**Kick-off: mobile waste oil collector with a suction tank and a drain bowl**

Garages change oil in two ways: from below with the car on a lift, and from above through the dipstick tube. They want one wheeled unit for both. We plan 3,000 a year at a works cost below 300 euros.

**What it must do**
- Carry at least 50 l of used oil at up to 80 °C.
- From below: catch 12 l at once. The rim reaches at least 1.6 m, adjusts over at least 350 mm and stays where it is set. Lowered, the unit is under 1.55 m high.
- From above: draw at least 30 l after no more than 3 minutes on the air line. The line must then be free for other work.
- Show the mechanic up to 8 l of drawn oil before it joins the rest. Letting it down takes no more than 60 N.
- Reach 600 mm down car dipstick tubes of 5.5 mm bore and up, and 850 mm down van tubes of 8 mm and up.
- Empty into a drum 0.9 m high, leaving at most 1 l behind.

**Where it works**
- There are no sockets at the lifts. There is air at 7 bar on DN 7.2 couplings, and a tyre inflator. Use no more than 200 l/min of free air.
- Pressure in the tank stays at or below 0.5 bar, outside the pressure equipment rules.
- Footprint within 550 × 800 mm; empty mass under 35 kg.
- One person pushes it; the handle takes 200 N. It must not tip on a 5° slope with the bowl raised and full and the tank empty.

**Who makes it**
We are a sheet-metal and turning shop with a welding bay. Our presses can't draw deeper than 100 mm, and mouldings and castings come from outside.

# The design

## Two ways in, one store

Both jobs end in the same tank, so the tank sees three conditions: open to the air while the bowl drains, vacuum while oil is drawn from above, and up to 0.5 bar while it empties. I design the vessels for a full 1 bar from outside.

Full of oil everywhere, the unit weighs about 1,100 N. A side push at a rim 1.78 m up tips it at 1,100 × 0.2 / 1.78 = 124 N, so I size the bowl's support for a side load of 125 N.

## Storing suction instead of pumping oil

An air-driven diaphragm pump could move the oil itself, but it would hold the air line for the whole job. I evacuate the vessels first and let the stored vacuum do the work. A clear chamber of about 10 l shows the oil, but it can't store enough suction for 30 l. Joined to the 65 l tank it can: 75 l at 0.4 bar absolute becomes 45 l at 0.67 bar after 30 l has come in, which still leaves 0.33 bar of suction.

A jet pump makes the vacuum with one light moving ball and no motor. Its 1.5 mm nozzle passes 0.2 × 1.77 mm² × 8 bar = 2.8 l/s, or 170 l/min. It blows across a 2.5 mm gap into a 3.3 mm throat. A rubber check ball keeps the vacuum when the air stops, and a float shuts the pump's intake if the chamber overfills.

## A tank that vacuum can't crush

A folded box of 350 × 350 × 450 mm would hold the oil, but 1 bar on its 1.5 mm side gives about 0.4 × 0.1 × 350² / 1.5² = 2,200 MPa. A round tank with dished ends carries the same load in compression.

At 400 mm across and 598 mm high, 1.5 mm steel collapses at about 2.3 E (t/D)^2.5 = 0.42 MPa, four times the load. 1 mm sheet would collapse at 0.15 MPa, too little margin for a shell with brackets welded to it.

Each half is about 300 mm deep, beyond our presses, so both are spun from DC01 to the same dished form. The lower rim steps in for 8 mm, centres the upper half and backs the weld.

## Chamber above, bowl beside it

The chamber stands on the dome so that its oil falls into the tank. The bowl's riser enters the dome opposite. Both necks sit 137 mm from the axis with the same M48 × 1.5 thread and 42 mm bore, which saves gauges and set-ups. A 1.5 mm bridge inside ties their feet to the wall, so a push on the bowl bends the thin dome less. Whether dome, bridge and wall take the 125 N at the raised rim isn't shown yet; their stresses have to be worked out and a welded tank tested before release.

The chamber is a moulded copolyester bell, 6 mm thick and 4 mm where the base's spigot enters it, on a die-cast aluminium base. Six rim screws and an O-ring join them. Webs carry the bell's flat top.

## Holding the bowl at any height

A pin through a row of holes would be cheap, but those holes would pass the seal and leak vacuum. I use a smooth 33.7 mm tube in a slotted acetal bush. A star nut drives the bush down an 8° cone until its six fingers grip. An O-ring below them seals the tube. A ring and a cross pin limit the travel to 406 mm.

The riser is cold-drawn tube with a 2.6 mm wall, polished and chromed for the O-ring. At the bush the side push gives 125 N × 1,071 mm / 1,835 mm³ = 73 MPa.

The bowl is spun from 1 mm steel, 438 mm over the rim. A strainer catches sump plugs, and a G1 ball valve closes the outlet before the tank is evacuated or pressurised.

## Letting the drawn oil down

A spring holds a rubber-faced poppet up against the chamber's outlet. Vacuum in the tank alone pulls it open with 0.08 MPa × 284 mm² = 23 N, so the spring must exceed that. It gives 2.0 N/mm × 20 mm = 40 N shut and 63 N after the knob's 11 mm stroke. A quarter turn latches it open. The hollow rod vents tank air up into the chamber while oil runs down.

## Emptying and probes

The inflator fits a tyre valve in the top plug, above a 0.8 mm throttle hole and beside a 0.4 bar safety valve and a breather. Oil leaves through a dip tube whose mouth lies just above the middle of the floor, then through about 1.5 m of hose to a hooked spout.

Five probes stand in a holder on the wall: brass tubes of 5 and 6 mm, and nylon tubes of 6, 7 and 8 mm. Their sockets push over two O-rings on the suction connector.

## Rolling and pushing

Two 160 mm wheels run on a fixed axle, and two 80 mm castors steer on the handle's side. The handle is 22 × 1.5 mm tube; 200 N gives 100 N × 167 mm / 464 mm³ = 36 MPa in each leg.

## What we make and what we buy

We spin the tank halves and bowl, laser-cut and fold the axle brackets and sight guard, press the castor brackets, and turn the necks, bosses and valve parts. Holes in the spun shells are cut after forming, and threads are masked from the powder. The bell, knob, nuts, grip, funnel and lid are moulded with draft; the pump body is die-cast zinc. Ball valves, gauge, wheels, castors, hoses, O-rings and screws are bought with standard threads.

## Order of assembly

1. Weld the lower bosses and dip tube into the lower half, and the necks, collar, bridge and upper sight boss into the upper.
2. Join the halves, add the outside brackets, leak-test and coat.
3. Fit the running gear, top plug, sight tube, handle and discharge hose.
4. Slide the bush on the riser from its foot, drive the stop pin, lower both into the neck, then add nut and valve.
5. Build the chamber with its valve and pump on the bench, and set it on its neck.
6. Fit the Y branch, gauge and suction hose, drop in the holder and probes, and screw on the bowl last.

## Check against the brief

The changes asked for below aren't in the model yet, and all of them hold up its release.

**Oil carried, 50 l:** met, 65 l in all. Above about 55 l the transfer vent's mouth floods and draining slows.

**Bowl:** met. It holds about 20 l, reaches 1,778 mm, travels 406 mm and stands at 1,372 mm when lowered.

**Bowl stays put:** missed on a very slippery tube. Brim-full it weighs 225 N, and vacuum on the riser adds up to 71 N. I estimate 480 N of grip at 5 N m on an oily tube, but only 250 N if friction falls to 0.05. That is less than 225 + 71 = 296 N, so a notched prop beside the riser must carry the bowl if the nut slips. Where it stands and how it latches have to be worked out, and the nut's grip is to be tested.

**30 l after 3 minutes of air:** to be tested; I estimate 135 s to reach 0.6 bar of vacuum with the tank empty. A part-full tank stores less suction. Once the ball seats, the line is free.

**Air use:** met by calculation, 170 l/min.

**8 l in view:** missed on stored vacuum. The chamber holds about 10 l, but at 0.6 bar its own vacuum draws less than 10 × 0.6 = 6 l; the rest needs the air line left on. With 42 l already in the tank, a valved pipe joining the chamber's air to the tank's must leave (75 − 42) × 0.4 / (75 − 50) = 0.53 bar absolute after 8 l. Its ports, valve and route have to be worked out.

**60 N to let oil down:** missed. The spring reaches 63 N and the rod's O-rings add about 20 N. A weaker spring would risk opening under vacuum. A 2:1 lever on the knob must halve the 83 N; its pivot, and how it works with the quarter-turn latch, have to be worked out.

**Probe reach:** met in length, 684 mm at 5 mm diameter and 944 mm at 7 mm. Only the straight brass probe fits bores of 5.5 to 6 mm; whether it follows a bent dipstick tube is to be tested.

**Emptying:** met. 0.4 bar lifts oil 4.6 m, and less than 0.5 l stays below the dip tube's mouth. With an open port under the tyre valve and a safety valve set to 0.5 bar, the inflator could push the tank past 0.5 bar. The 0.8 mm hole passes only 0.2 × 0.50 mm² × 8 bar = 0.8 l/s, or 48 l/min. The safety valve is set to 0.4 bar and ordered to pass 60 l/min at 0.5 bar; whether it keeps up with the inflator is to be tested. Air for the whole tank at 0.4 bar takes about 65 × 1.4 / 0.8 = 114 s.

**Footprint:** met, about 470 × 690 mm.

**Mass:** estimated at 30 kg without the changes asked for here, to be weighed with them.

**5° slope:** to be tested, estimated to tip at 8°. The bowl must be lowered before moving, and there is no brake. Standing still on the slope is therefore missed: the 160 mm wheels need a foot brake, whose pedal, linkage and grip have to be worked out.

**200 N on the handle:** the tube meets it, with 36 MPa against the 235 MPa yield of S235. The small block on the bare tank wall is to be tested. So is one person's push on the full unit: up 5° it takes 1,100 N × 0.087 = 96 N plus rolling drag.

**80 °C oil:** to be tested on the bell and the sight tube. Cold, a bell with a 4 mm wall would collapse at about 1.8 × 1,500 MPa × (4/213)^2.5 = 0.13 MPa against 0.08 MPa in use, and heat lowers that. The 6 mm wall raises it to 0.13 × 1.5^2.5 = 0.36 MPa. The sight tube is FEP, because polyurethane is usually rated to 60 °C.

**Works cost:** not costed, so the 300 euros aren't shown. Bought parts, mouldings, castings and our own hours have to be priced at 3,000 a year before release. The common dished form, the shared neck thread, the jet pump and the standard valves serve it.

Two more compromises remain. The handle's middle is only 19 mm from the chamber's flange, so it is gripped toward its ends. The riser's O-ring makes lifting the empty bowl take about 90 N.

design.py (build123d, millimetres) builds the pieces and their assembly, and ends with product, the parts list, where each made piece names the folder of its shop programs. Part 1 of 3:

FILE: design.py
"""Mobile waste oil collector: tank, vacuum chamber with jet pump, drain bowl, probes."""
from math import cos, hypot, radians, sin, sqrt, tan

from build123d import *


# Threads (major diameter, pitch, tap drill): pipe threads to ISO 228, metric to ISO 261, wetted ones sealed and locked by thread sealant
G1_8, G1_4, G1_2 = (9.728, 0.907, 8.8), (13.157, 1.337, 11.8), (20.955, 1.814, 19.1)
G1 = (33.249, 2.309, 30.75)
M4, M8, M10F, M12 = (4, 0.7, 3.3), (8, 1.25, 6.8), (10, 1, 9), (12, 1.75, 10.2)
M22F, M24F, M36F, M48F = (22, 1.5, 20.5), (24, 1.5, 22.5), (36, 1.5, 34.5), (48, 1.5, 46.5)

# Tank: two halves with dished ends to DIN 28013
TANK_R, TANK_T, SEAM_Z, STRAIGHT, KNUCKLE, CROWN = 200, 1.5, 369, 197, 62, 320
CROWN_Z = STRAIGHT - sqrt((CROWN - KNUCKLE) ** 2 - (TANK_R - KNUCKLE) ** 2)
BEAD_Z, BEAD_W, BEAD_DEEP = 40, 12, 1.5
JOGGLE_L, JOGGLE_A = 8, 30  # the lower half's rim steps in, centres the upper half and backs the weld
NECK_Y, NECK_BORE, NECK_THREAD, NECK_MOUTH, RISER_CONE, CHAMBER_CONE = 137, 42, 17, 44.4, 8, 15
RISER_NECK_Z, CHAMBER_NECK_Z, NECK_FOOT = 700, 686, 591
BRIDGE_Z, BRIDGE_W = 595, 76
COLLAR_D, COLLAR_BORE, COLLAR_L, COLLAR_Z, PLUG_T, PLUG_L, PLUG_SEAL_Z = 72, 54, 20, 682, 5, 13, -7
PLUG_PORTS = [(-16.5, 0), (0, 18), (16.5, 0)]  # safety valve, charge valve, breather
PLUG_SCREW_R, PLUG_SCREW_AS = 31.5, (45, 135, 270)  # uneven, so that the plug fits only with its valves clear of the chamber
BOSS_D, BOSS_STEP, OUTLET_L, OUTLET_THREAD, OUTLET_R, OUTLET_Z, OUTLET_A = 36, 4, 28, 15, 207, 207, -49
DRAIN_L, DRAIN_Z = 15, 58
SIGHT_A, SIGHT_ZS, SIGHT_R, SIGHT_BOSS_D, SIGHT_BOSS_L = 41, (192, 546), 207, 24, 12
SIGHT_D, SIGHT_OFF, SIGHT_IN, SIGHT_THREAD, GUARD_W, GUARD_H, GUARD_T = 10, 16.5, 6, 7, 42, 31, 1.5
SIGHT_SPAN = SIGHT_ZS[1] - SIGHT_ZS[0]
WELD_GAP, LEAD_IN, DRILL_POINT = 0.2, 20, 31

# Running gear
WHEEL_D, WHEEL_W, HUB_L, WHEEL_X, AXLE_Y = 160, 36, 46, 183, 203
AXLE_D, JOURNAL_D, WASHER_T, END_PLAY = 24, 19.8, 3, 0.4
AXLE_END, AXLE_SHOULDER = WHEEL_X + HUB_L / 2 + WASHER_T + END_PLAY, WHEEL_X - HUB_L / 2 - WASHER_T - END_PLAY
ARM_X, ARM_W, ARM_DROP, ARM_FRONT, ARM_KNUCKLE, FOOT_T = 60, 66, 23, -120, 12, 2.5
CASTOR_R, CASTOR_AS, CASTOR_H, CASTOR_D, CASTOR_TRAIL = 234, (-131, OUTLET_A), 112, 80, 35
FOOT_R, FOOT_H, FOOT_BACK, FOOT_DRAFT, FOOT_BEND = 25, 64, -68, 4, 7.5

# Handle
HANDLE_D, HANDLE_WALL, HANDLE_BEND, HANDLE_Y, HANDLE_Z = 22, 1.5, 33, -209, 519
HANDLE_CORNERS = [(35, 0, 0), (35, 0, 96), (170, -1, 176), (162, -83, 218)]  # the bender needs a straight between the last two
BLOCK_W, BLOCK_T, BLOCK_H, PLATE_T, PLATE_H, HANDLE_SCREW_ZS = 40, 20, 53, 3, 59, (9, 43)

# Bowl and riser: with thread and cone greased, 5 N m on the star nut holds 480 N on an oily tube (friction 0.08); the full bowl weighs 225 N
# Fully raised over an empty tank, the unit stands at 10 degrees with up to 8 l in the bowl (8 degrees brim-full)
BOWL_TOP, BOWL_R, BOWL_H, BOWL_CONE, BOWL_CORNER, BOWL_RIM, BOWL_CURL, BOWL_T = 1372, 204, 186, 30, 18, 8, 270, 1
RISER_D, RISER_BORE, RISER_FOOT, RISER_TOP, RISER_STROKE = 33.7, 28.5, 241, 1106, 406  # cold-drawn precision tube to EN 10305-2, within 0.1 on the outside
STOP_PIN, STOP_RING = (5, 40), (38, 34, 10)  # the stops at the top and the bottom of the stroke
STRAINER_D, STRAINER_T, STRAINER_HOLE, STRAINER_PITCH = 160, 1.5, 8, 20
VALVE_L, VALVE_DEEP = 74, 16
VALVE_Z, BOWL_Z = RISER_TOP - VALVE_DEEP + VALVE_L / 2, BOWL_TOP - BOWL_H
BOWL_BOSS_D, BOWL_BORE, BOSS_LOW, PAD_D, PAD_T = 45, 24, VALVE_Z + VALVE_L / 2 - BOWL_Z, 80, 2.5
BUSH_L, FINGERS, FINGER_ROOT, BUSH_RING_Z, BUSH_SEAL_Z = 38, 6, -12, -27, -18
STAR_R, STAR_WAIST, STAR_H, STAR_DOWN, STAR_ROOF, NUT_THREAD = 52, 31, 28, 13, 7, 1.2

# Chamber
CHAMBER_Z, BELL_R, BELL_H, BELL_T, BELL_FOOT_T, BELL_DRAFT, BELL_CORNER = 731, 110.5, 336, 6, 4, 2, 24  # the wall is thinner at its foot, round the base's spigot
FLANGE_R, RIM_SCREW_R, RIM_SCREWS, RIM_SEAT, RIB_X = 125, 117.5, 6, 10, 14.5
WEBS, WEB_DEEP, WEB_T, WEB_HUB = 6, 42, 2, 53
SPIGOT_R, SPIGOT_H, RIM_SEAL_D, RIM_SEAL_Z, BASE_DEEP = 105.4, 11, 206.6, 5.5, 33
TAIL_BORE, TAIL_IN, TAIL_SEAL_Z, TAIL_COLLAR, SEAT_H, UNION_DOWN = 18, 16, -10, 4, 1.5, 11
GASKET_T, SQUEEZE, POPPET_D, POPPET_NECK, POPPET_PAD = 2, 0.4, 28, 12, 3
TOP_Z = CHAMBER_Z + BELL_H
SEATED_Z = TOP_Z + GASKET_T - SQUEEZE
POPPET_Z = CHAMBER_NECK_Z - TAIL_IN - SEAT_H - POPPET_PAD + SQUEEZE

# Transfer valve, from the guide's seat: 40 N shut (0.8 bar of vacuum in the tank pulls with 23), 63 N pressed home
GUIDE_AF, GUIDE_H, GUIDE_L, GUIDE_THREAD, GUIDE_NOSE, GUIDE_LUG, NOTCH = 36, 10, 75, 22, 20, 4.5, 0.5
STEM_D, STEM_Z, KNOB_D, KNOB_H, KNOB_TURN, KNOB_STROKE = 17.6, 5, 50, 52, 15, 11
SPINDLE_D, SPINDLE_TOP, SPINDLE_FOOT, SPINDLE_AF, SPINDLE_BORE = 12, 19, -76, 10, 6.5
SPRING_Z, SPOOL_RING_ZS, VENT_Z, SPOOL_END, LOCK_PIN_Z, LOCK_PIN = -26, (-31, -49.5), -46, -54, -62, (3, 24)
VENT_D, VENT_IN, J_RADIUS, J_TOP, FLAT_L, SLOT_W, SLOT_TOP = 8, 10, 13, 562, 10, 4, -56.5
VALVE_SPRING = dict(wire=1.5, outer=15.5, active_coils=8, free_length=51, fitted_length=STEM_Z - SPRING_Z)

# Jet pump, from its gasket: at 7 bar it takes tank and chamber to about -0.6 bar in 135 s, which draws 36 l of oil, and to -0.8 bar at most
PUMP_X, PUMP_D, PUMP_T, PUMP_HOLE, PUMP_SEAL_D, PUMP_SCREW_X = -61, 68, 3.5, 43, 50, 28.5
BARREL_D, BARREL_Y, BARREL_Z, COLUMN_X, COLUMN_H = 19, 22, 18.5, -14, 28.5
CHECK_X, CHECK_BALL, CHECK_BORE, CHECK_ROOF, SEAT_L, PUMP_UNDER = 2.5, 7, 4.5, 10.5, 7, 8
BALL_Z = SEAT_L - PUMP_UNDER + sqrt(CHECK_BALL ** 2 - CHECK_BORE ** 2) / 2
CHECK_SPRING = dict(wire=0.25, outer=5.6, active_coils=4, free_length=7.3, fitted_length=6.5)
CAGE_D, CAGE_BORE, CAGE_L, CAGE_ROOF, WINDOW_D, WINDOW_Z = 20, 17, 40, -8, 9, -13.5
FLOAT_D, FLOAT_PIN, FLOAT_PIN_Z = 15, (2, 20), -36
FLOAT_Z = FLOAT_PIN_Z + (FLOAT_PIN[0] + FLOAT_D) / 2
FLOAT_RISE = CAGE_ROOF + CAGE_BORE / 2 * tan(radians(DRILL_POINT)) - FLOAT_D / 2 / cos(radians(DRILL_POINT)) - FLOAT_Z
JET_D, JET_MOUTH, THROAT_D, MIX_D, NOZZLE_HEX, DIFFUSER_HEX = 1.5, 2.4, 3.3, 9, 15, 5
SILENCER_D, SILENCER_L = 28, 53
DOWN_TUBE, DOWN_THREAD = (M10F[0], 7, 60), 8
Y_AZIMUTH, Y_SPREAD, Y_FORK, Y_ARM, ELBOW_TURN = 39, 40, 11, 19, 68
GAUGE_D, GAUGE_NECK, GAUGE_DEPTH = 49, 8, 27.5
HOOK_T, HOOK_W, HOOK_L, HOOK_H = 2.5, 10, 35, 12

# Hoses (bore, outside), and the points that they pass
SUCTION, DISCHARGE, SUCTION_END, DISCHARGE_END, HOSE_HEX, HOSE_SEAT = (10, 19), (19, 27), 44, 48, 8, 12
GRIP_X, GRIP_Y, GRIP_L, GRIP_D, EYE_D, EYE_Z = -114, 15, 127, 26, 17, 24
GRIP_Z = SEATED_Z + PUMP_T + HOOK_T - sqrt(EYE_D ** 2 - HOOK_W ** 2) / 2 - EYE_Z
MINI_L, MINI_THREAD, ELBOW_DOWN, ELBOW_OUT = 42, 9, 10, 20
CONNECTOR_HEX, CONNECTOR_L, CONNECTOR_RING_ZS, SOCKET_BORE = 13, 19, (22, 27), 16
SUCTION_ROUTE = [(-91, -42, 1099), (-58, -18, 1066), (-20, -8, 1020), (52, -20, 965), (112, -74, 930), (132, -138, 922), (135, -216, 880),
                 (114, -281, 830), (73, -313, 824), (6, -318, 897), (-55, -314, 983), (-96, -297, 1025)]
DISCHARGE_ROUTE = [(44, -244, 205), (-40, -228, 202), (-132, -172, 200), (-202, -78, 200), (-214, 35, 196), (-189, 114, 178), (-143, 167, 162),
                   (-21, 219, 160), (90, 200, 160), (176, 131, 160), (219, 21, 172), (213, -70, 186), (219, -140, 184), (201, -193, 176), (150, -224, 171)]
ANGLE_BALL, ANGLE_OUT, LOCKNUT_T = 26, 32, 5
SPOUT_AT, SPOUT_HANG, SPOUT_IN, SPOUT_STRAIGHT, SPOUT_R, SPOUT_BEND, SPOUT_TIP = (90, -231, 170), 52, 34, 148, 42, 162, 28

# Probe holder and probes (tube, wall, length, where it stands, where it leaves the holder)
HOLDER_A, HOLDER_D, HOLDER_T, HOLDER_FOOT, HOLDER_TOP = 131, 35, 1.5, 177, 594
SLEEVE_D, SLEEVE_WALL, SLEEVE_L, SLEEVE_ZS = 42, 3, 40, (227, 525)
FUNNEL_Z = SLEEVE_ZS[1] + SLEEVE_L
FUNNEL_STEM, FUNNEL_H, FUNNEL_D, BARB_Z, LID_H, LID_OVER = 171, 266, 72, 587, 18, 9
SOCKET_D, SOCKET_L, SOCKET_IN, PROBE_CURVE = 19.5, 40, 16, (500, 680)
TEETH, TOOTH_PITCH, TOOTH_RAMP, TOOTH_H = 3, 4.5, 3, 0.35  # the barbed stem in a nylon probe
PROBES = {"Metal probe 5": (5, 0.5, 700, (11, -1), (11, -1)), "Metal probe 6": (6, 0.5, 700, (-7.5, -8.5), (-7.5, -8.5)),
          "Nylon probe 6": (6, 1, 700, (5, -10), (18, -20)), "Nylon probe 8": (8, 1, 700, (6, 8), (21, 16.5)), "Nylon probe 7": (7, 1, 960, (-8.2, 6.9), (-28.3, 9.4))}

CUT = Mode.SUBTRACT
ALONG_X, ALONG_Y, FLIP = Rot(0, 90, 0), Rot(-90, 0, 0), Rot(180, 0, 0)


# ---------------------------------------------------------------- features

def slope(degrees):
    return tan(radians(degrees))


def rod(d, z0, z1, mode=Mode.ADD, draft=0):
    """A round from z0 to z1, d across at z0, that narrows by its draft."""
    turned((0, z0), (d / 2, z0), (d / 2 - abs(z1 - z0) * slope(draft), z1), (0, z1), mode=mode)


def turned(*points, mode=Mode.ADD):
    """Revolves the outline of (r, z) or (r, z, corner radius) about z."""
    with BuildSketch(Plane.XZ) as half:
        Polygon(*[p[:2] for p in points], align=None)
        for r, z, radius in (p for p in points if len(p) == 3):
            fillet(half.vertices().sort_by_distance((r, z, 0))[0], radius)
    add(revolve(half.sketch, Axis.Z, mode=Mode.PRIVATE), mode=mode)


def hexagon(af, z0, z1):
    """A hexagon with its corners turned off at both ends."""
    way, r = 1 if z1 > z0 else -1, af / sqrt(3) + 0.1
    edge = way * (r - af / 2) * slope(30)
    with BuildPart() as nut:
        with BuildSketch(Plane.XY.offset(z0)):
            RegularPolygon(af / 2, 6, major_radius=False)
        extrude(amount=z1 - z0)
        turned((0, z0), (af / 2 + 0.05, z0), (r, z0 + edge), (r, z1 - edge), (af / 2 + 0.05, z1), (0, z1), mode=Mode.INTERSECT)
    add(nut.part)


def groove(d0, d1, z, width):
    turned((d0 / 2, z - width / 2), (d1 / 2, z - width / 2), (d1 / 2, z + width / 2), (d0 / 2, z + width / 2), mode=CUT)


def lead_in(d, z0, z1, mode=CUT):
    """A cone from the mouth at z0 to the bore d at z1, which eases an O-ring in."""
    rod(d + 2 * abs(z1 - z0) * slope(LEAD_IN), z0, z1, mode, LEAD_IN)


def stud(thread, z0, z1):
    """A male thread from the shoulder at z0 to its chamfered tip at z1, with a relief."""
    r, p, way = thread[0] / 2, thread[1], 1 if z1 > z0 else -1
    root, relief = r - 0.7 * p, z0 + way * round(1.5 * p + 0.2, 1)
    turned((0, z0), (root, z0), (root, relief), (r, relief), (r, z1 - way * 0.7 * p), (root, z1), (0, z1))


def hole(at, along, size, depth, tapped=0, reamed=False):
    """A drilled hole; size is its diameter, or its thread."""
    return dict(at=tuple(at), along=tuple(along), size=size, depth=depth, tapped=tapped, reamed=reamed)


def drill(*holes):
    for h in holes:
        r = (h["size"][2] if h["tapped"] else h["size"]) / 2
        with Locations(Plane(h["at"], z_dir=h["along"]).location):
            turned((0, 0), (r, 0), (r, h["depth"]), (0, h["depth"] + r * slope(DRILL_POINT)), mode=CUT)
            if h["tapped"]:
                rod(h["size"][0], 0, h["tapped"], CUT)


def piped(path, d, bore, curved=False):
    with BuildPart() as pipe:
        with BuildSketch(Plane(path @ 0, z_dir=path % 0)):
            Circle(d / 2)
            Circle(bore / 2, mode=CUT)
        sweep(path=path, is_frenet=curved)
    return pipe.part


def make_ring(d, bore, length):
    with BuildPart() as ring:
        rod(d, 0, length)
        rod(bore, 0, length, CUT)
    return ring.part


def folded(t, y0, y1, *corners):
    """Sheet from y0 to y1 along the middle line through (x, z), bent at an inside radius of t."""
    with BuildSketch(Plane.XZ.offset(-y0)) as section:
        with BuildLine():
            FilletPolyline(*corners, radius=1.5 * t)
        trace(line_width=t)
    extrude(section.sketch, y1 - y0, dir=(0, 1, 0))


def on_wall(angle, r, z):
    """A place on the tank: its z points outward and its y up."""
    return Rot(0, 0, angle) * Plane((r, 0, z), x_dir=(0, 1, 0), z_dir=(1, 0, 0)).location


def port(place, d, lift=0):
    """The hole in a tank half for the boss at that place."""
    plane = Plane(place)
    return hole(plane.origin + plane.z_dir * lift - Vector(0, 0, SEAM_Z), -plane.z_dir, d + WELD_GAP, 24 + lift)


# ---------------------------------------------------------------- places

CHAMBER, RISER = Pos(0, -NECK_Y, 0), Pos(0, NECK_Y, 0)
BREATHER = Plane((*PLUG_PORTS[2], COLLAR_Z + PLUG_T + MINI_L / 2 - MINI_THREAD), x_dir=(0, 0, 1), z_dir=(1, 0, 0)).location
PLUG_SCREWS = [Rot(0, 0, a) * Pos(PLUG_SCREW_R, 0, 0) for a in PLUG_SCREW_AS]
OUTLET, DRAIN = on_wall(OUTLET_A, OUTLET_R, OUTLET_Z), Pos(0, 0, DRAIN_Z) * FLIP
SIGHTS = [on_wall(SIGHT_A, SIGHT_R, z) for z in SIGHT_ZS]
FEET = [Rot(0, 0, a) * Pos(CASTOR_R, 0, CASTOR_H) for a in CASTOR_AS]
CASTORS = [Pos(foot.position) * Rot(0, 0, -90) for foot in FEET]
AXLE, HANDLE = Pos(0, AXLE_Y, WHEEL_D / 2), Pos(0, HANDLE_Y, HANDLE_Z)
HOLDER = Pos((Rot(0, 0, HOLDER_A) * Pos(TANK_R + SLEEVE_D / 2, 0, 0)).position)
GUIDE, PUMP = CHAMBER * Pos(0, 0, SEATED_Z), CHAMBER * Pos(PUMP_X, 0, SEATED_Z)
INTAKE, EXHAUST = (PUMP * Pos(0, s * BARREL_Y, BARREL_Z) * Rot(-90 * s, 0, 0) for s in (-1, 1))
BRANCH = PUMP * Pos(COLUMN_X, 0, COLUMN_H) * Rot(0, 0, Y_AZIMUTH)
Y_PORTS = [Pos(0, 0, Y_FORK) * Rot(0, s * Y_SPREAD, 0) * Pos(0, 0, Y_ARM) for s in (-1, 1)]
GAUGE = BRANCH * Y_PORTS[0] * Rot(0, 0, -90)
PUMP_ELBOW = BRANCH * Y_PORTS[1] * Pos(0, 0, ELBOW_DOWN) * Rot(0, 0, ELBOW_TURN)
GRIP = CHAMBER * Pos(GRIP_X, GRIP_Y, GRIP_Z) * Rot(90, 0, 0)
MINI = CHAMBER * Pos(GRIP_X, GRIP_Y + MINI_L / 2, GRIP_Z) * Rot(0, 0, -90)
GRIP_ELBOW = MINI * Pos(MINI_THREAD - MINI_L / 2 - ELBOW_OUT, 0, 0)
CONNECTOR = GRIP_ELBOW * Pos(0, 0, -ELBOW_DOWN) * FLIP
SUCTION_ENDS = [PUMP_ELBOW * Pos(ELBOW_OUT, 0, 0) * ALONG_X, GRIP]
BOWL_VALVE = RISER * Plane((0, 0, VALVE_Z), x_dir=(0, 0, -1), z_dir=(0, -1, 0)).location
ANGLE_VALVE = OUTLET * Pos(0, 0, ANGLE_BALL) * Rot(0, 0, 180)
DISCHARGE_START = ANGLE_VALVE * Pos(ANGLE_OUT, 0, 0) * ALONG_X
SPOUT = Pos(SPOUT_AT) * Rot(180 + SPOUT_HANG, 0, 0) * Rot(0, -90, 0)

TOP_HOLES = [*(port(Pos(0, s * NECK_Y, 631), M48F[0], 20) for s in (-1, 1)), port(Pos(0, 0, COLLAR_Z), COLLAR_D - BOSS_STEP), port(SIGHTS[1], SIGHT_BOSS_D - BOSS_STEP)]
BOTTOM_HOLES = [port(place, d - BOSS_STEP) for place, d in ((DRAIN, BOSS_D), (OUTLET, BOSS_D), (SIGHTS[0], SIGHT_BOSS_D))]


# ---------------------------------------------------------------- tank

def tank_line(inset, joggled=False):
    """The wall of a half from its rim up to its pole, so far in from the outside."""
    r, knuckle, crown = TANK_R - inset, KNUCKLE - inset, CROWN - inset
    lean = (TANK_R - KNUCKLE) / (CROWN - KNUCKLE)
    blend = (crown * lean, CROWN_Z + crown * sqrt(1 - lean ** 2))
    swell = (BEAD_W ** 2 / 4 + BEAD_DEEP ** 2) / (2 * BEAD_DEEP)
    half = sqrt((swell + inset) ** 2 - (swell - BEAD_DEEP + inset) ** 2)
    with BuildLine() as line:
        if joggled:
            step, knee = TANK_T + WELD_GAP, TANK_T / slope(JOGGLE_A) + inset * slope(JOGGLE_A / 2)
            Polyline((r - step, -JOGGLE_L), (r - step, knee - step / slope(JOGGLE_A)), (r, knee), (r, BEAD_Z - half))
        else:
            Line((r, 0), (r, BEAD_Z - half))
        ThreePointArc((r, BEAD_Z - half), (r - BEAD_DEEP, BEAD_Z), (r, BEAD_Z + half))
        Line((r, BEAD_Z + half), (r, STRAIGHT))
        RadiusArc((r, STRAIGHT), blend, -knuckle)
        RadiusArc(blend, (0, CROWN_Z + crown), -crown)
    return line.wire()


def tank_half(lower, holes):
    outside, inside = tank_line(0, lower), tank_line(TANK_T, lower)
    with BuildPart() as half:
        with BuildSketch(Plane.XZ):
            with BuildLine():
                add([outside, inside])
                Line(outside @ 0, inside @ 0)
                Line(outside @ 1, inside @ 1)
            make_face()
            if lower:
                mirror(about=Plane.XZ, mode=Mode.REPLACE)
        revolve(axis=Axis.Z)
        drill(*holes)
    return half.part


def make_tank_top():
    return tank_half(False, TOP_HOLES)


def make_tank_bottom():
    return tank_half(True, BOTTOM_HOLES)


def on_cone(r, cone):
    """The point at that radius on the cone in a neck's mouth, which seats the clamp bush or the union tail"""
    return r, (r - NECK_MOUTH / 2) / slope(cone)

def make_neck(top, cone):
    r, bore = M48F[0] / 2, NECK_BORE / 2
    with BuildPart() as neck:
        turned((bore, NECK_FOOT - top), (r, NECK_FOOT - top), (r, -1), (r - 1, 0), (NECK_MOUTH / 2, 0), on_cone(bore, cone))
    return neck.part


def make_bridge():
    """Ties the necks' feet to the wall, so that a push on bowl or chamber doesn't bend the dome"""
    rise = BRIDGE_Z + TANK_T - SEAM_Z - STRAIGHT
    with BuildPart() as bridge:
        with BuildSketch():
            Circle(TANK_R - KNUCKLE + sqrt((KNUCKLE - TANK_T) ** 2 - rise ** 2))
            Rectangle(BRIDGE_W, 2 * TANK_R, mode=Mode.INTERSECT)
            with GridLocations(0, 2 * NECK_Y, 1, 2):
                Circle(M48F[0] / 2 + WELD_GAP, mode=CUT)
        extrude(amount=TANK_T)
    return bridge.part


def on_crown(d):
    """How far from the seam the shoulder of a boss sits, in a hole at the pole."""
    return CROWN_Z + sqrt(CROWN ** 2 - (d - BOSS_STEP + WELD_GAP) ** 2 / 4)

def weld_boss(d, length, proud):
    """Its pilot enters the tank's hole, and its shoulder sits on the wall."""
    pilot = (d - BOSS_STEP) / 2
    turned((0, -length), (pilot, -length), (pilot, -proud), (d / 2, -proud), (d / 2, -0.5), (d / 2 - 0.5, 0), (0, 0))


def tapped_boss(d, length, proud, thread, tapped):
    with BuildPart() as boss:
        weld_boss(d, length, proud)
        drill(hole((0, 0, 0), (0, 0, -1), thread, length, tapped))
    return boss.part


COLLAR_HOLES = [hole(place.position, (0, 0, -1), M4, 9, 7) for place in PLUG_SCREWS]


def make_collar():
    with BuildPart() as collar:
        weld_boss(COLLAR_D, COLLAR_L, COLLAR_Z - SEAM_Z - on_crown(COLLAR_D))
        rod(COLLAR_BORE, 0, -COLLAR_L, CUT)
        lead_in(COLLAR_BORE, 0, -2)
        drill(*COLLAR_HOLES)
    return collar.part


def make_outlet_boss():
    return tapped_boss(BOSS_D, OUTLET_L, OUTLET_R - TANK_R, G1_2, OUTLET_THREAD)


def make_drain_boss():
    return tapped_boss(BOSS_D, DRAIN_L, SEAM_Z - on_crown(BOSS_D) - DRAIN_Z, G1_2, DRAIN_L)


def make_sight_boss():
    return tapped_boss(SIGHT_BOSS_D, SIGHT_BOSS_L, SIGHT_R - TANK_R, G1_4, SIGHT_BOSS_L)


def dip_path():
    """From the outlet boss down to the middle of the floor"""
    return FilletPolyline((0, 0, 10 - OUTLET_L), (0, 0, -85), (0, -121, 18 - OUTLET_R), radius=50).wire()


def make_dip_tube():
    return piped(dip_path(), DISCHARGE[0], DISCHARGE[0] - 2)


PLUG_HOLES = [hole((*PLUG_PORTS[k], PLUG_T), (0, 0, -1), G1_4, PLUG_T + PLUG_L + 2, 11.5) for k in (0, 2)]
PLUG_HOLES += [hole((*PLUG_PORTS[1], PLUG_T), (0, 0, -1), *sizes) for sizes in ((G1_8, 13, 9.5), (0.8, PLUG_T + PLUG_L + 2))]  # the small hole in the charge port's floor throttles the inflator
PLUG_HOLES += [hole(place.position + (0, 0, PLUG_T), (0, 0, -1), 4.5, PLUG_T + 1) for place in PLUG_SCREWS]


def make_top_plug():
    r, rim = COLLAR_BORE / 2 - 0.15, COLLAR_D / 2
    with BuildPart() as plug:
        turned((0, -PLUG_L), (r - 1, -PLUG_L), (r, 1 - PLUG_L), (r, 0), (rim, 0), (rim, PLUG_T - 0.5), (rim - 0.5, PLUG_T), (0, PLUG_T))
        groove(COLLAR_BORE - 4, COLLAR_BORE, PLUG_SEAL_Z, 3.4)
        drill(*PLUG_HOLES)
    return plug.part


def make_sleeve():
    return make_ring(SLEEVE_D, SLEEVE_D - 2 * SLEEVE_WALL, SLEEVE_L)


def make_sight_guard():
    x, reach = (GUARD_W - GUARD_T) / 2, SIGHT_SPAN / 2 - 20
    with BuildPart() as guard:  # its back is stitched to the wall between the bosses
        folded(GUARD_T, -reach, reach, (-x, GUARD_H), (-x, GUARD_T / 2), (x, GUARD_T / 2), (x, GUARD_H))
        fillet(guard.edges().filter_by(Axis.X).group_by(Axis.Z)[-1], 12)
    return guard.part


# ---------------------------------------------------------------- running gear and handle

def foot_form(inset):
    """The trough that the castor bracket is trimmed from, so far in from its outside."""
    with BuildPart() as form:
        with BuildSketch(Plane.XY.offset(inset)):
            with Locations((-60, 0)):
                SlotCenterToCenter(120, 2 * (FOOT_R - inset + inset * slope(FOOT_DRAFT)))
        extrude(amount=FOOT_H + 15, taper=-FOOT_DRAFT)
        fillet(form.edges().group_by(Axis.Z)[0], FOOT_BEND - inset)
    return form.part


def make_castor_bracket():
    with BuildPart() as bracket:
        add(foot_form(0))
        add(foot_form(FOOT_T), mode=CUT)
        with BuildSketch(Plane.XZ):  # the cheeks rise to the tank and follow its knuckle
            Polygon((FOOT_BACK, -1), (FOOT_R + 5, -1), (FOOT_R + 5, 10), (FOOT_R - 4, 10), (TANK_R - CASTOR_R, FOOT_H), (FOOT_BACK, FOOT_H), align=None)
            with Locations((TANK_R - KNUCKLE - CASTOR_R - 1.3, SEAM_Z - STRAIGHT - CASTOR_H)):
                Circle(KNUCKLE, mode=CUT)
        extrude(amount=40, both=True, mode=Mode.INTERSECT)
        drill(*FOOT_HOLES)
    return bracket.part


FOOT_HOLES = [hole((x, 0, -1), (0, 0, 1), d, 5) for x, d in ((0, 10.5), (-40, 9))]  # castor bolt, drain


def under_tank(x, y):
    """The (y, z) of the tank's underside, from the axle bracket's origin."""
    r, flat = hypot(x, y + AXLE_Y), TANK_R - KNUCKLE
    deep = CROWN_Z + sqrt(CROWN ** 2 - r ** 2) if r < CROWN * flat / (CROWN - KNUCKLE) else STRAIGHT + sqrt(KNUCKLE ** 2 - (r - flat) ** 2)
    return y, SEAM_Z - deep - WHEEL_D / 2 + ARM_DROP


def make_axle_bracket(side):
    """A channel from the axle to the tank's crown and knuckle; its cheeks differ, so there is a left and a right one"""
    x, top = (ARM_W - FOOT_T) / 2, 100
    with BuildPart() as bracket:
        folded(FOOT_T, ARM_FRONT, 18, (-x, top), (-x, FOOT_T / 2), (x, FOOT_T / 2), (x, top))
        for cheek in (-x, x):
            inner = abs(side * ARM_X + cheek) - FOOT_T / 2
            blend = sqrt((CROWN * (TANK_R - KNUCKLE) / (CROWN - KNUCKLE)) ** 2 - inner ** 2) - AXLE_Y
            with BuildSketch(Plane.YZ.offset(cheek)):
                with BuildLine():
                    for a, b in ((ARM_FRONT - 1, blend), (blend, blend + ARM_KNUCKLE)):
                        ThreePointArc(*(under_tank(inner, y) for y in (a, (a + b) / 2, b)))
                    Polyline(under_tank(inner, blend + ARM_KNUCKLE), (19, ARM_DROP + 17), (19, top + 1), (ARM_FRONT - 1, top + 1), under_tank(inner, ARM_FRONT - 1))
                make_face()
                with Locations((0, ARM_DROP)):
                    Circle((AXLE_D + WELD_GAP) / 2)
            extrude(amount=FOOT_T, both=True, mode=CUT)
    return bracket.part


AXLE_HOLES = [hole((0, 0, s * AXLE_END), (0, 0, -s), *sizes) for s in (-1, 1) for sizes in ((M12, 34, 28), (12.5, 4))]  # the bolts' threads end short of their heads


def make_axle():
    with BuildPart() as axle:
        r = JOURNAL_D / 2
        turned((0, 0), (AXLE_D / 2, 0), (AXLE_D / 2, AXLE_SHOULDER), (r, AXLE_SHOULDER), (r, AXLE_END - 0.5), (r - 0.5, AXLE_END), (0, AXLE_END))
        mirror(about=Plane.XY)
        drill(*AXLE_HOLES)
    return axle.part


def handle_path():
    return FilletPolyline(*HANDLE_CORNERS, *[(-x, y, z) for x, y, z in HANDLE_CORNERS[::-1]], radius=HANDLE_BEND).wire()


def make_handle():
    return piped(handle_path(), HANDLE_D, HANDLE_D - 2 * HANDLE_WALL)


def make_handle_plate():
    """x runs up the plate; its lip lies over the block."""
    leg, edge = HANDLE_CORNERS[0][0], PLATE_H - PLATE_T / 2
    with BuildPart() as plate:
        lip = leg - HANDLE_D / 2 - WELD_GAP
        folded(PLATE_T, -lip, lip, (0, PLATE_T / 2), (edge, PLATE_T / 2), (edge, PLATE_T + BLOCK_T - 1))
        with BuildSketch():
            RectangleRounded(PLATE_H - 2.5 * PLATE_T, 2 * leg + 2, 1.5, align=(Align.MIN, Align.CENTER))
        extrude(amount=PLATE_T)
        drill(*[hole((z, 0, 0), (0, 0, 1), 9, PLATE_T) for z in HANDLE_SCREW_ZS])
    return plate.part


BLOCK_HOLES = [hole((0, 0, z), (0, 1, 0), M8, BLOCK_T + 6, BLOCK_T + 3) for z in HANDLE_SCREW_ZS]


def make_handle_block():
    with BuildPart() as block:
        Box(BLOCK_W, BLOCK_T, BLOCK_H, align=(Align.CENTER, Align.MIN, Align.MIN))
        drill(*BLOCK_HOLES)
    return block.part


# ---------------------------------------------------------------- bowl and riser

BOWL_FLOOR = Vector(PAD_D / 2 + 4, BOWL_T), Vector(BOWL_R - BOWL_T - 4, BOWL_CONE + 6)
STRAINER_Z = BOWL_Z + BOWL_T + (STRAINER_D / 2 - BOWL_FLOOR[0].X) * (BOWL_FLOOR[1] - BOWL_FLOOR[0]).Y / (BOWL_FLOOR[1] - BOWL_FLOOR[0]).X


def bowl_line():
    """The inside of the bowl: a flat for the pad, the sloping floor, the wall, the rolled rim."""
    r, lip = BOWL_R - BOWL_T, BOWL_H - BOWL_RIM
    with BuildLine() as line:
        wall = FilletPolyline((0, BOWL_T), *BOWL_FLOOR, (r, lip), radius=BOWL_CORNER)
        JernArc(wall @ 1, wall % 1, BOWL_RIM, -BOWL_CURL)
    return line.wire()


def make_bowl():
    with BuildPart() as bowl:
        with BuildSketch(Plane.XZ):
            with BuildLine():
                add(bowl_line())
                offset(amount=BOWL_T, side=Side.RIGHT)
            make_face()
        revolve(axis=Axis.Z)
        rod(G1[0] + WELD_GAP, -1, 3, CUT)
    return bowl.part


def make_strainer():
    """Lies in the floor's cone, clear above the outlet, and catches sump plugs and washers"""
    with BuildPart() as strainer:
        with BuildSketch():
            Circle(STRAINER_D / 2)
            Circle(STRAINER_HOLE / 2, mode=CUT)
            for ring in (1, 2, 3):
                with PolarLocations(ring * STRAINER_PITCH, 6 * ring):
                    Circle(STRAINER_HOLE / 2, mode=CUT)
        extrude(amount=STRAINER_T)
    return strainer.part


def make_bowl_pad():
    return make_ring(PAD_D, G1[0] + WELD_GAP, PAD_T)  # spreads a push on the rim over the thin floor


def make_bowl_boss():
    """Welded through pad and bowl; G1 into the valve"""
    with BuildPart() as boss:
        rod(BOWL_BOSS_D, BOSS_LOW, -PAD_T)
        rod(G1[0], -PAD_T, BOWL_T)
        stud(G1, BOSS_LOW, BOSS_LOW - VALVE_DEEP + 1)
        rod(BOWL_BORE, BOSS_LOW - VALVE_DEEP, BOWL_T, CUT)
    return boss.part


RISER_L, STOP_Z = RISER_TOP - RISER_FOOT, RISER_NECK_Z - BUSH_L - RISER_STROKE - STOP_PIN[0] / 2
RISER_HOLES = [hole((-RISER_D / 2, 0, STOP_Z - RISER_FOOT), (1, 0, 0), STOP_PIN[0], RISER_D + 2)]


def make_riser():
    r, bore, end = RISER_D / 2, RISER_BORE / 2, G1[0] / 2
    with BuildPart() as riser:  # the bush and its O-ring go on over the cone at its foot
        turned((bore, 0), (r - 1, 0), (r, 3), (r, RISER_L - 22), (end, RISER_L - 21), (end, RISER_L - 1.5), (end - 1.5, RISER_L), (bore, RISER_L))
        drill(*RISER_HOLES)
    return riser.part


def make_stop_ring():
    return make_ring(*STOP_RING)  # brazed on the riser; it enters the star nut and lands square on the bush


def make_clamp_bush():
    """A collet: the star nut drives its six fingers down the neck's cone, and the bowl's weight draws them in further"""
    r, head, grip = NECK_BORE / 2 - 0.1, 22.6, RISER_D / 2 - 0.02
    with BuildPart() as bush:
        turned((grip + 0.15, -BUSH_L), (r - 0.5, -BUSH_L), (r, 1 - BUSH_L), on_cone(r, RISER_CONE), on_cone(head, RISER_CONE), (head, STAR_ROOF - 0.5),
               (head - 0.5, STAR_ROOF), (grip, STAR_ROOF), (grip, FINGER_ROOT / 2), (grip + 0.15, FINGER_ROOT))
        groove(38, 44, BUSH_SEAL_Z, 3.4)
        groove(30, RISER_D + 4.4, BUSH_RING_Z, 3.4)  # 12 % of squeeze, so that the tube slides by hand
        with BuildSketch(Plane.XY.offset(FINGER_ROOT)):
            with PolarLocations(20, FINGERS, 30):
                Rectangle(10, SLOT_W)
        extrude(amount=STAR_ROOF - FINGER_ROOT, mode=CUT)
    return bush.part


def star_moulding():
    low, top, hub, cut = -STAR_DOWN, STAR_H - STAR_DOWN, 26.2, 42
    with BuildPart() as star:
        turned((0, low), (STAR_R, low), (STAR_R - 0.3, low + 13.5), (25.5, top - 5), (23, top - 5), (22.8, top, 2), (0, top))
        with PolarLocations(STAR_WAIST + cut, 4, 45):
            rod(2 * cut, low, top, CUT, -1)
        fillet([e for e in star.edges() if abs((e % 0.5).Z) > 0.9 and hypot(e.center().X, e.center().Y) > 45 and abs(e.center().Y) > 1], 6)
        fillet([e for e in star.edges() if abs((e % 0.5).Z) < 0.5 and e.center().Z > 0 and e.geom_type != GeomType.LINE and hypot(e.center().X, e.center().Y) > 29], 2.5)
        with BuildPart(mode=CUT):  # the arms are hollow underneath
            turned((hub, low), (STAR_R - 3, low), (STAR_R - 3.4, low + 11), (hub + 0.2, top - 8))
            with PolarLocations(STAR_WAIST + cut, 4, 45):
                rod(2 * cut + 4.8, low, top, CUT, -1)
        turned((0, low), (M48F[2] / 2 - 0.1, low), (M48F[2] / 2 - 0.3, STAR_ROOF), (STOP_RING[0] / 2 + 0.7, STAR_ROOF), (STOP_RING[0] / 2 + 0.5, top), (0, top), mode=CUT)
    return star.part


def make_star_nut():
    with BuildPart() as nut:
        add(star_moulding())
        rod(M48F[2], -STAR_DOWN, STAR_ROOF, CUT)
        rod(M48F[0], -STAR_DOWN, NUT_THREAD, CUT)
    return nut.part


# ---------------------------------------------------------------- chamber

def bell_r(z):
    return BELL_R - z * slope(BELL_DRAFT)


def bell_body(out, foot, mode=Mode.ADD):
    turned((0, foot), (bell_r(foot) + out, foot), (bell_r(BELL_H + out) + out, BELL_H + out, BELL_CORNER + out), (0, BELL_H + out), mode=mode)


def bell_moulding():
    with BuildPart() as bell:
        bell_body(0, 20)
        with BuildPart():  # two lines frame the level
            bell_body(1, 16)
            with BuildSketch(Plane.XZ.offset(22)):
                with GridLocations(2 * RIB_X, 0, 2, 1):
                    Rectangle(1.5, 2 * BELL_H + 4)
            extrude(amount=BELL_R, mode=Mode.INTERSECT)
        with BuildPart():  # rim, hollow underneath between the screw bosses
            turned((0, 0), (FLANGE_R, 0), (FLANGE_R - 0.2, 6), (bell_r(21) - 0.5, 21), (0, 21))
            with BuildPart(mode=CUT):
                turned((BELL_R - 0.8, 0), (FLANGE_R - 3.2, 0), (FLANGE_R - 3.4, 4.5), (BELL_R - 0.3, 15.5))
                with PolarLocations(RIM_SCREW_R, RIM_SCREWS):
                    rod(11, 0, 20, CUT, -1)
            with PolarLocations(RIM_SCREW_R, RIM_SCREWS):
                rod(4.5, 0, RIM_SEAT, CUT)
                rod(8.4, RIM_SEAT, 22, CUT, -1)
        with Locations((PUMP_X, 0, 0)):  # the pump's pad
            rod(PUMP_D + 2, BELL_H, BELL_H - 26, draft=-2)
        with BuildPart(mode=CUT):  # the room inside, less the screw bosses, and the webs that carry the flat top against the vacuum
            bell_body(-BELL_T, 0)
            rod(2 * (BELL_R - BELL_FOOT_T), 0, SPIGOT_H + 2, draft=BELL_DRAFT)  # the base's spigot enters here
            lead_in(2 * (bell_r(3.5) - BELL_FOOT_T), 0, 3.5, Mode.ADD)
            with Locations((PUMP_X, 0, 0)):
                rod(PUMP_D + 2 - 2 * BELL_T, BELL_H - BELL_T, BELL_H - 30, draft=-2)
                with GridLocations(2 * PUMP_SCREW_X, 0, 2, 1):
                    rod(9, BELL_H - 19, BELL_H, CUT, -2)
            with BuildPart(mode=CUT):
                with BuildSketch(Plane.XY.offset(BELL_H - WEB_DEEP)):
                    with PolarLocations(BELL_R / 2 + 10, WEBS, 30):
                        Rectangle(BELL_R, WEB_T)
                extrude(amount=WEB_DEEP, taper=-0.5)
                rod(WEB_HUB + 2 * WEB_T, BELL_H - WEB_DEEP, BELL_H, draft=-0.5)
                rod(WEB_HUB, BELL_H - WEB_DEEP, BELL_H, CUT, 0.5)
        with Locations((PUMP_X, 0, 0)):
            rod(PUMP_HOLE, BELL_H - BELL_T - 1, BELL_H, CUT, -1)
            with GridLocations(2 * PUMP_SCREW_X, 0, 2, 1):
                rod(3.3, BELL_H, BELL_H - 15.5, CUT)
    return bell.part


BELL_HOLES = [hole((0, 0, BELL_H + 2), (0, 0, -1), M24F[0] + 0.2, BELL_T + 4)]


def make_bell():
    with BuildPart() as bell:
        add(bell_moulding())
        drill(*BELL_HOLES)
    return bell.part


BASE_HOLES = [hole(place.position, (0, 0, -1), M4, 16, 14) for place in PolarLocations(RIM_SCREW_R, RIM_SCREWS)]


def base_casting():
    """A ribbed dish with a spigot for the bell and a boss for the union tail"""
    with BuildPart() as base:
        turned((0, -BASE_DEEP), (22.5, -BASE_DEEP), (22.8, -26, 2), (114, -16, 2), (116, -10.5, 1.5), (FLANGE_R - 3, -9, 2), (FLANGE_R - 2.6, -4, 1),
               (FLANGE_R - 0.6, -3.6, 1), (FLANGE_R - 0.5, 0), (SPIGOT_R + 0.9, 0), (SPIGOT_R + 0.4, SPIGOT_H), (0, SPIGOT_H))
        with BuildPart(mode=CUT):
            turned((0, -BASE_DEEP), (16.5, -BASE_DEEP), (17, -22.5, 1), (SPIGOT_R - 4.9, -14, 2), (SPIGOT_R - 4.2, SPIGOT_H), (0, SPIGOT_H))
            turned((SPIGOT_R + 0.9, 0), (SPIGOT_R + 1.4, -12), (SPIGOT_R + 2.4, -13), (110.8, -12.7), (111.8, -11.7), (113.5, -7),
                   (FLANGE_R - 6.8, -6.1), (FLANGE_R - 6, -5.2), (FLANGE_R - 5.6, 0))
            with PolarLocations(RIM_SCREW_R, RIM_SCREWS):
                rod(9, 0, -14, CUT, -3)
            with BuildSketch(Plane.XY.offset(-8)):
                with PolarLocations(65, 6, 30):
                    Rectangle(76, 2.5)
            extrude(amount=-16, taper=-2, mode=CUT)
    return base.part


def make_base():
    with BuildPart() as base:
        add(base_casting())
        turned((SPIGOT_R, 0), (SPIGOT_R + 2, 0), (SPIGOT_R + 2, SPIGOT_H), (SPIGOT_R - 1, SPIGOT_H), (SPIGOT_R, SPIGOT_H - 1), mode=CUT)
        groove(RIM_SEAL_D, 2 * SPIGOT_R + 2, RIM_SEAL_Z, 5.2)
        rod(M36F[0], -BASE_DEEP, 0, CUT)
        drill(*BASE_HOLES)
    return base.part


TAIL_TOP = CHAMBER_Z - BASE_DEEP - CHAMBER_NECK_Z
TAIL_HOLES = [hole((0, y, -TAIL_IN), (0, 0, 1), 4, 5) for y in (-14.5, 14.5)]  # for a pin spanner


def make_union_tail():
    """Its cone seats and its spigot seals in the neck; the lip at its foot is the poppet's seat"""
    r, lip = NECK_BORE / 2 - 0.1, TAIL_BORE / 2 + 1
    with BuildPart() as tail:
        turned((0, -TAIL_IN - SEAT_H), (lip, -TAIL_IN - SEAT_H), (lip, -TAIL_IN), (r - 1, -TAIL_IN), (r, 1 - TAIL_IN), on_cone(r, CHAMBER_CONE), on_cone(22.8, CHAMBER_CONE),
               (22.8, TAIL_COLLAR), (20, TAIL_COLLAR), (20, TAIL_TOP), (0, TAIL_TOP))
        stud(M36F, TAIL_TOP, TAIL_TOP + 11)
        groove(38, 44, TAIL_SEAL_Z, 3.4)
        rod(TAIL_BORE, -20, 30, CUT)
        drill(*TAIL_HOLES)
    return tail.part

def union_moulding():
    top = TAIL_COLLAR + 4
    with BuildPart() as nut:
        rod(55, -UNION_DOWN, top, draft=1)
        with BuildSketch(Plane.XY.offset(-UNION_DOWN)):
            with PolarLocations(28.5, 8):
                SlotOverall(8, 4.4)
        extrude(amount=UNION_DOWN + top - 2, taper=1)
        rod(M48F[2] - 0.2, -UNION_DOWN, TAIL_COLLAR, CUT, 0.7)
        rod(40.7, TAIL_COLLAR, top, CUT, 1)
    return nut.part


def make_union_nut():
    with BuildPart() as nut:
        add(union_moulding())
        rod(M48F[2], -UNION_DOWN, TAIL_COLLAR, CUT)
        rod(M48F[0], -UNION_DOWN, NUT_THREAD, CUT)
    return nut.part

def make_guide():
    """The lock pin runs in the slot at its foot, turns under the ledges as far as two lugs, and rises into a notch there."""
    bore, pocket, stop = SPINDLE_D / 2 + 0.05, VALVE_SPRING["outer"] / 2 + 0.35, STEM_Z - KNOB_STROKE
    with BuildPart() as guide:
        hexagon(GUIDE_AF, 0, GUIDE_H)
        turned((0, 0), (22, 0), (22, GUIDE_H - 5), (GUIDE_AF / 2 - 3, GUIDE_H), (0, GUIDE_H), mode=Mode.INTERSECT)
        stud(M24F, 0, -GUIDE_THREAD)
        rod(GUIDE_NOSE, -GUIDE_THREAD, -GUIDE_L)
        turned((0, GUIDE_H), (STEM_D / 2 + 0.2, GUIDE_H), (STEM_D / 2 + 0.2, stop), (pocket, stop), (pocket, SPRING_Z), (bore, SPRING_Z),
               (bore, SPOOL_END + 1), (7, SPOOL_END - 1), (7, -GUIDE_L), (0, -GUIDE_L), mode=CUT)
        with BuildSketch(Plane.XY.offset(-GUIDE_L)):
            Rectangle(GUIDE_NOSE + 4, SLOT_W)
        extrude(amount=GUIDE_L + SLOT_TOP, mode=CUT)
        with BuildSketch(Plane.XY.offset(-GUIDE_L)):
            with Locations((6, -6), (-6, 6)):
                Rectangle(12 + SLOT_W, 12 + SLOT_W)
        extrude(amount=GUIDE_LUG, mode=CUT)
        with Locations((0, 0, -GUIDE_L)):
            Box(SLOT_W, GUIDE_NOSE + 4, 2 * (GUIDE_LUG + NOTCH), mode=CUT)
    return guide.part


SPINDLE_HOLES = [hole((0, -SPINDLE_D / 2, VENT_Z), (0, 1, 0), 3, SPINDLE_D + 1),
                 hole((-SPINDLE_D / 2, 0, LOCK_PIN_Z), (1, 0, 0), LOCK_PIN[0] - 0.02, SPINDLE_D + 3, reamed=True)]  # the pin is longer than the tail's bore is wide, and keeps the rod from falling through
SPINDLE_BORES = [hole((0, 0, SPINDLE_TOP), (0, 0, -1), M4, 12, 9), hole((0, 0, SPINDLE_FOOT), (0, 0, 1), VENT_D + 0.1, VENT_IN),
                 hole((0, 0, SPINDLE_FOOT), (0, 0, 1), SPINDLE_BORE, VENT_Z - SPINDLE_FOOT + 2)]


def make_spindle():
    """A spool: its vent lies between two O-rings until the knob is pressed"""
    r = SPINDLE_D / 2
    with BuildPart() as spindle:
        turned((0, SPINDLE_FOOT), (r, SPINDLE_FOOT), (r, SPINDLE_TOP - 0.7), (r - 0.7, SPINDLE_TOP), (0, SPINDLE_TOP))
        for z in SPOOL_RING_ZS:
            groove(SPINDLE_D - 2.5, SPINDLE_D + 1, z, 2.1)
        with Locations((0, 0, SPINDLE_TOP)):
            with GridLocations(0, SPINDLE_AF + 4, 1, 2):
                Box(SPINDLE_D, 4, 2 * FLAT_L, mode=CUT)
        drill(*SPINDLE_BORES, *SPINDLE_HOLES)
    return spindle.part


J_FOOT = J_TOP - SEATED_Z - 18
VENT_HOLES = [hole((J_RADIUS, 0, J_FOOT - J_RADIUS - VENT_D / 2), (0, 0, 1), 2.5, 3)]  # drains the J


def vent_path():
    """From the spindle's socket down through the poppet to a J, whose mouth lies beside the falling oil"""
    with BuildLine() as path:
        Line((0, 0, SPINDLE_FOOT + VENT_IN), (0, 0, J_FOOT))
        ThreePointArc((0, 0, J_FOOT), (J_RADIUS, 0, J_FOOT - J_RADIUS), (2 * J_RADIUS, 0, J_FOOT))
        Line((2 * J_RADIUS, 0, J_FOOT), (2 * J_RADIUS, 0, J_TOP - SEATED_Z))
    return path.wire()


def make_vent_tube():
    with BuildPart() as tube:
        add(piped(vent_path(), VENT_D, VENT_D - 2))
        drill(*VENT_HOLES)
    return tube.part


def make_poppet():
    collar = POPPET_NECK / 2 + 1.2
    with BuildPart() as poppet:  # the rubber pad is stretched over its collar
        turned((0, -3), (POPPET_D / 2, -3), (POPPET_D / 2, 0), (collar, 0), (collar, POPPET_PAD + 1.5), (5, POPPET_PAD + 5), (0, POPPET_PAD + 5))
        groove(POPPET_NECK, 20, POPPET_PAD / 2, POPPET_PAD)
        rod(VENT_D + 0.1, -3, POPPET_PAD + 5, CUT)
    return poppet.part


def make_poppet_pad():
    return make_ring(POPPET_D, POPPET_NECK, POPPET_PAD)


def make_guide_gasket():
    return make_ring(44, 22, GASKET_T)  # stretched over the thread into its relief


KNOB_FLOOR, KNOB_SKIRT = SPINDLE_TOP - STEM_Z, KNOB_H - 17


def make_knob():
    r, bore = STEM_D / 2, SPINDLE_D / 2 + 0.05
    with BuildPart() as knob:
        for wall, mode in ((0, Mode.ADD), (2.5, CUT)):
            with BuildPart(mode=mode):
                rod(KNOB_D - 2 * wall, KNOB_SKIRT, KNOB_H - wall, draft=1)
                with PolarLocations(KNOB_D / 2 + 8.5, 8, 22.5):
                    rod(22 + 2 * wall, KNOB_SKIRT, KNOB_H, CUT, -1)
        turned((0, 0), (r - 0.2, 0), (r, 22), (r + 1.5, 22), (r + 2.7, 28), (r + 2.9, KNOB_SKIRT), (r + 3.7, KNOB_H - 1), (0, KNOB_H - 1))
        turned((0, KNOB_FLOOR + 3), (5.8, KNOB_FLOOR + 3), (6, 23), (8.6, 30), (9.8, KNOB_H), (0, KNOB_H), mode=CUT)
        with BuildPart(mode=CUT):  # socket for the spindle's flats
            rod(2 * bore + 0.25, 0, KNOB_FLOOR, draft=0.6)
            with Locations(Pos(0, 0, KNOB_FLOOR) * Rot(0, 0, KNOB_TURN)):
                with GridLocations(0, SPINDLE_AF + 4.1, 1, 2):
                    Wedge(SPINDLE_D + 1, FLAT_L - 0.5, 4, 0, 0.1, SPINDLE_D + 1, 3.9, rotation=(-90, 0, 0), align=(Align.CENTER, Align.MIN, Align.CENTER), mode=CUT)
        rod(4.5, KNOB_FLOOR, KNOB_FLOOR + 3, CUT)
    return knob.part


# ---------------------------------------------------------------- jet pump

def make_pump_gasket():
    return make_ring(PUMP_SEAL_D, PUMP_HOLE, GASKET_T)  # narrow, so that two screws can squeeze it


def pump_cores():
    with BuildPart() as cores:
        with Locations(*(Pos(0, 0, BARREL_Z) * Rot(90 * s, 0, 0) for s in (-1, 1))):
            rod(11.2, BARREL_Y, BARREL_Y - 13, draft=2)
            rod(8.4, BARREL_Y - 13, 0, draft=2)
    return cores.part


def pump_casting():
    foot = SQUEEZE - GASKET_T
    with BuildPart() as body:
        rod(PUMP_D, foot, PUMP_T, draft=1)
        rod(PUMP_SEAL_D + 0.6, foot, 0, CUT, 2)  # the gasket's recess: the screws draw the rim down on the bell
        with BuildSketch(Plane.XZ):  # the barrel stands on a web
            with Locations((0, BARREL_Z)):
                Circle(BARREL_D / 2)
            Polygon((-BARREL_D / 2 - 0.5, 1), (BARREL_D / 2 + 0.5, 1), (BARREL_D / 2, BARREL_Z), (-BARREL_D / 2, BARREL_Z), align=None)
        extrude(amount=BARREL_Y, both=True)
        with Locations((COLUMN_X, 0, 0)):
            rod(19.4, 1, COLUMN_H, draft=1)
            rod(13.4, 0, -PUMP_UNDER, draft=1.5)
        with Locations((CHECK_X, 0, 0)):
            rod(13.4, 0, -PUMP_UNDER, draft=1.5)
        with BuildSketch() as pockets:  # the web is cored from below
            Polygon((-7.2, 4), (-3.8, 4), (0, 7.8), (7.2, 7.8), (7.2, BARREL_Y - 2.7), (-7.2, BARREL_Y - 2.7), align=None)
            fillet(pockets.vertices(), 1.2)
            mirror(about=Plane.XZ)
        extrude(amount=9.5, taper=2, mode=CUT)
        with BuildSketch():
            with Locations((-5.8, 0)):
                SlotOverall(15, 2.9, rotation=90)
        extrude(amount=14, taper=1.5, mode=CUT)
        with GridLocations(2 * PUMP_SCREW_X, 0, 2, 1):
            rod(4.5, foot, PUMP_T, CUT, -2)
        split(bisect_by=Plane.YZ.offset(PUMP_D / 2 - 0.3), keep=Keep.BOTTOM)  # a flat for the gate
        add(pump_cores(), mode=CUT)
        with Locations((COLUMN_X, 0, 0)):
            rod(8.4, -PUMP_UNDER, COLUMN_H - 12, CUT, 1.5)
            rod(11.2, COLUMN_H, COLUMN_H - 12, CUT, 2)
        with Locations((CHECK_X, 0, 0)):
            rod(8.2, -PUMP_UNDER, CHECK_ROOF - 1.5, CUT, 2)
    return body.part


PUMP_HOLES = [hole((0, -BARREL_Y, BARREL_Z), (0, 1, 0), MIX_D, 2 * BARREL_Y),
              *(hole((0, s * BARREL_Y, BARREL_Z), (0, -s, 0), G1_4, 14, 11.5) for s in (-1, 1)),
              hole((COLUMN_X, 0, -PUMP_UNDER), (0, 0, 1), M10F, COLUMN_H + PUMP_UNDER, 10),
              hole((COLUMN_X, 0, COLUMN_H), (0, 0, -1), G1_4, 13, 10.5),
              hole((CHECK_X, 0, -PUMP_UNDER), (0, 0, 1), G1_8, CHECK_ROOF + PUMP_UNDER - 1, SEAT_L + 1.5),
              hole((CHECK_X, 0, -PUMP_UNDER), (0, 0, 1), CHECK_BORE, BARREL_Z + PUMP_UNDER - 1)]


def make_pump_body():
    with BuildPart() as body:
        add(pump_casting())
        drill(*PUMP_HOLES)
    return body.part
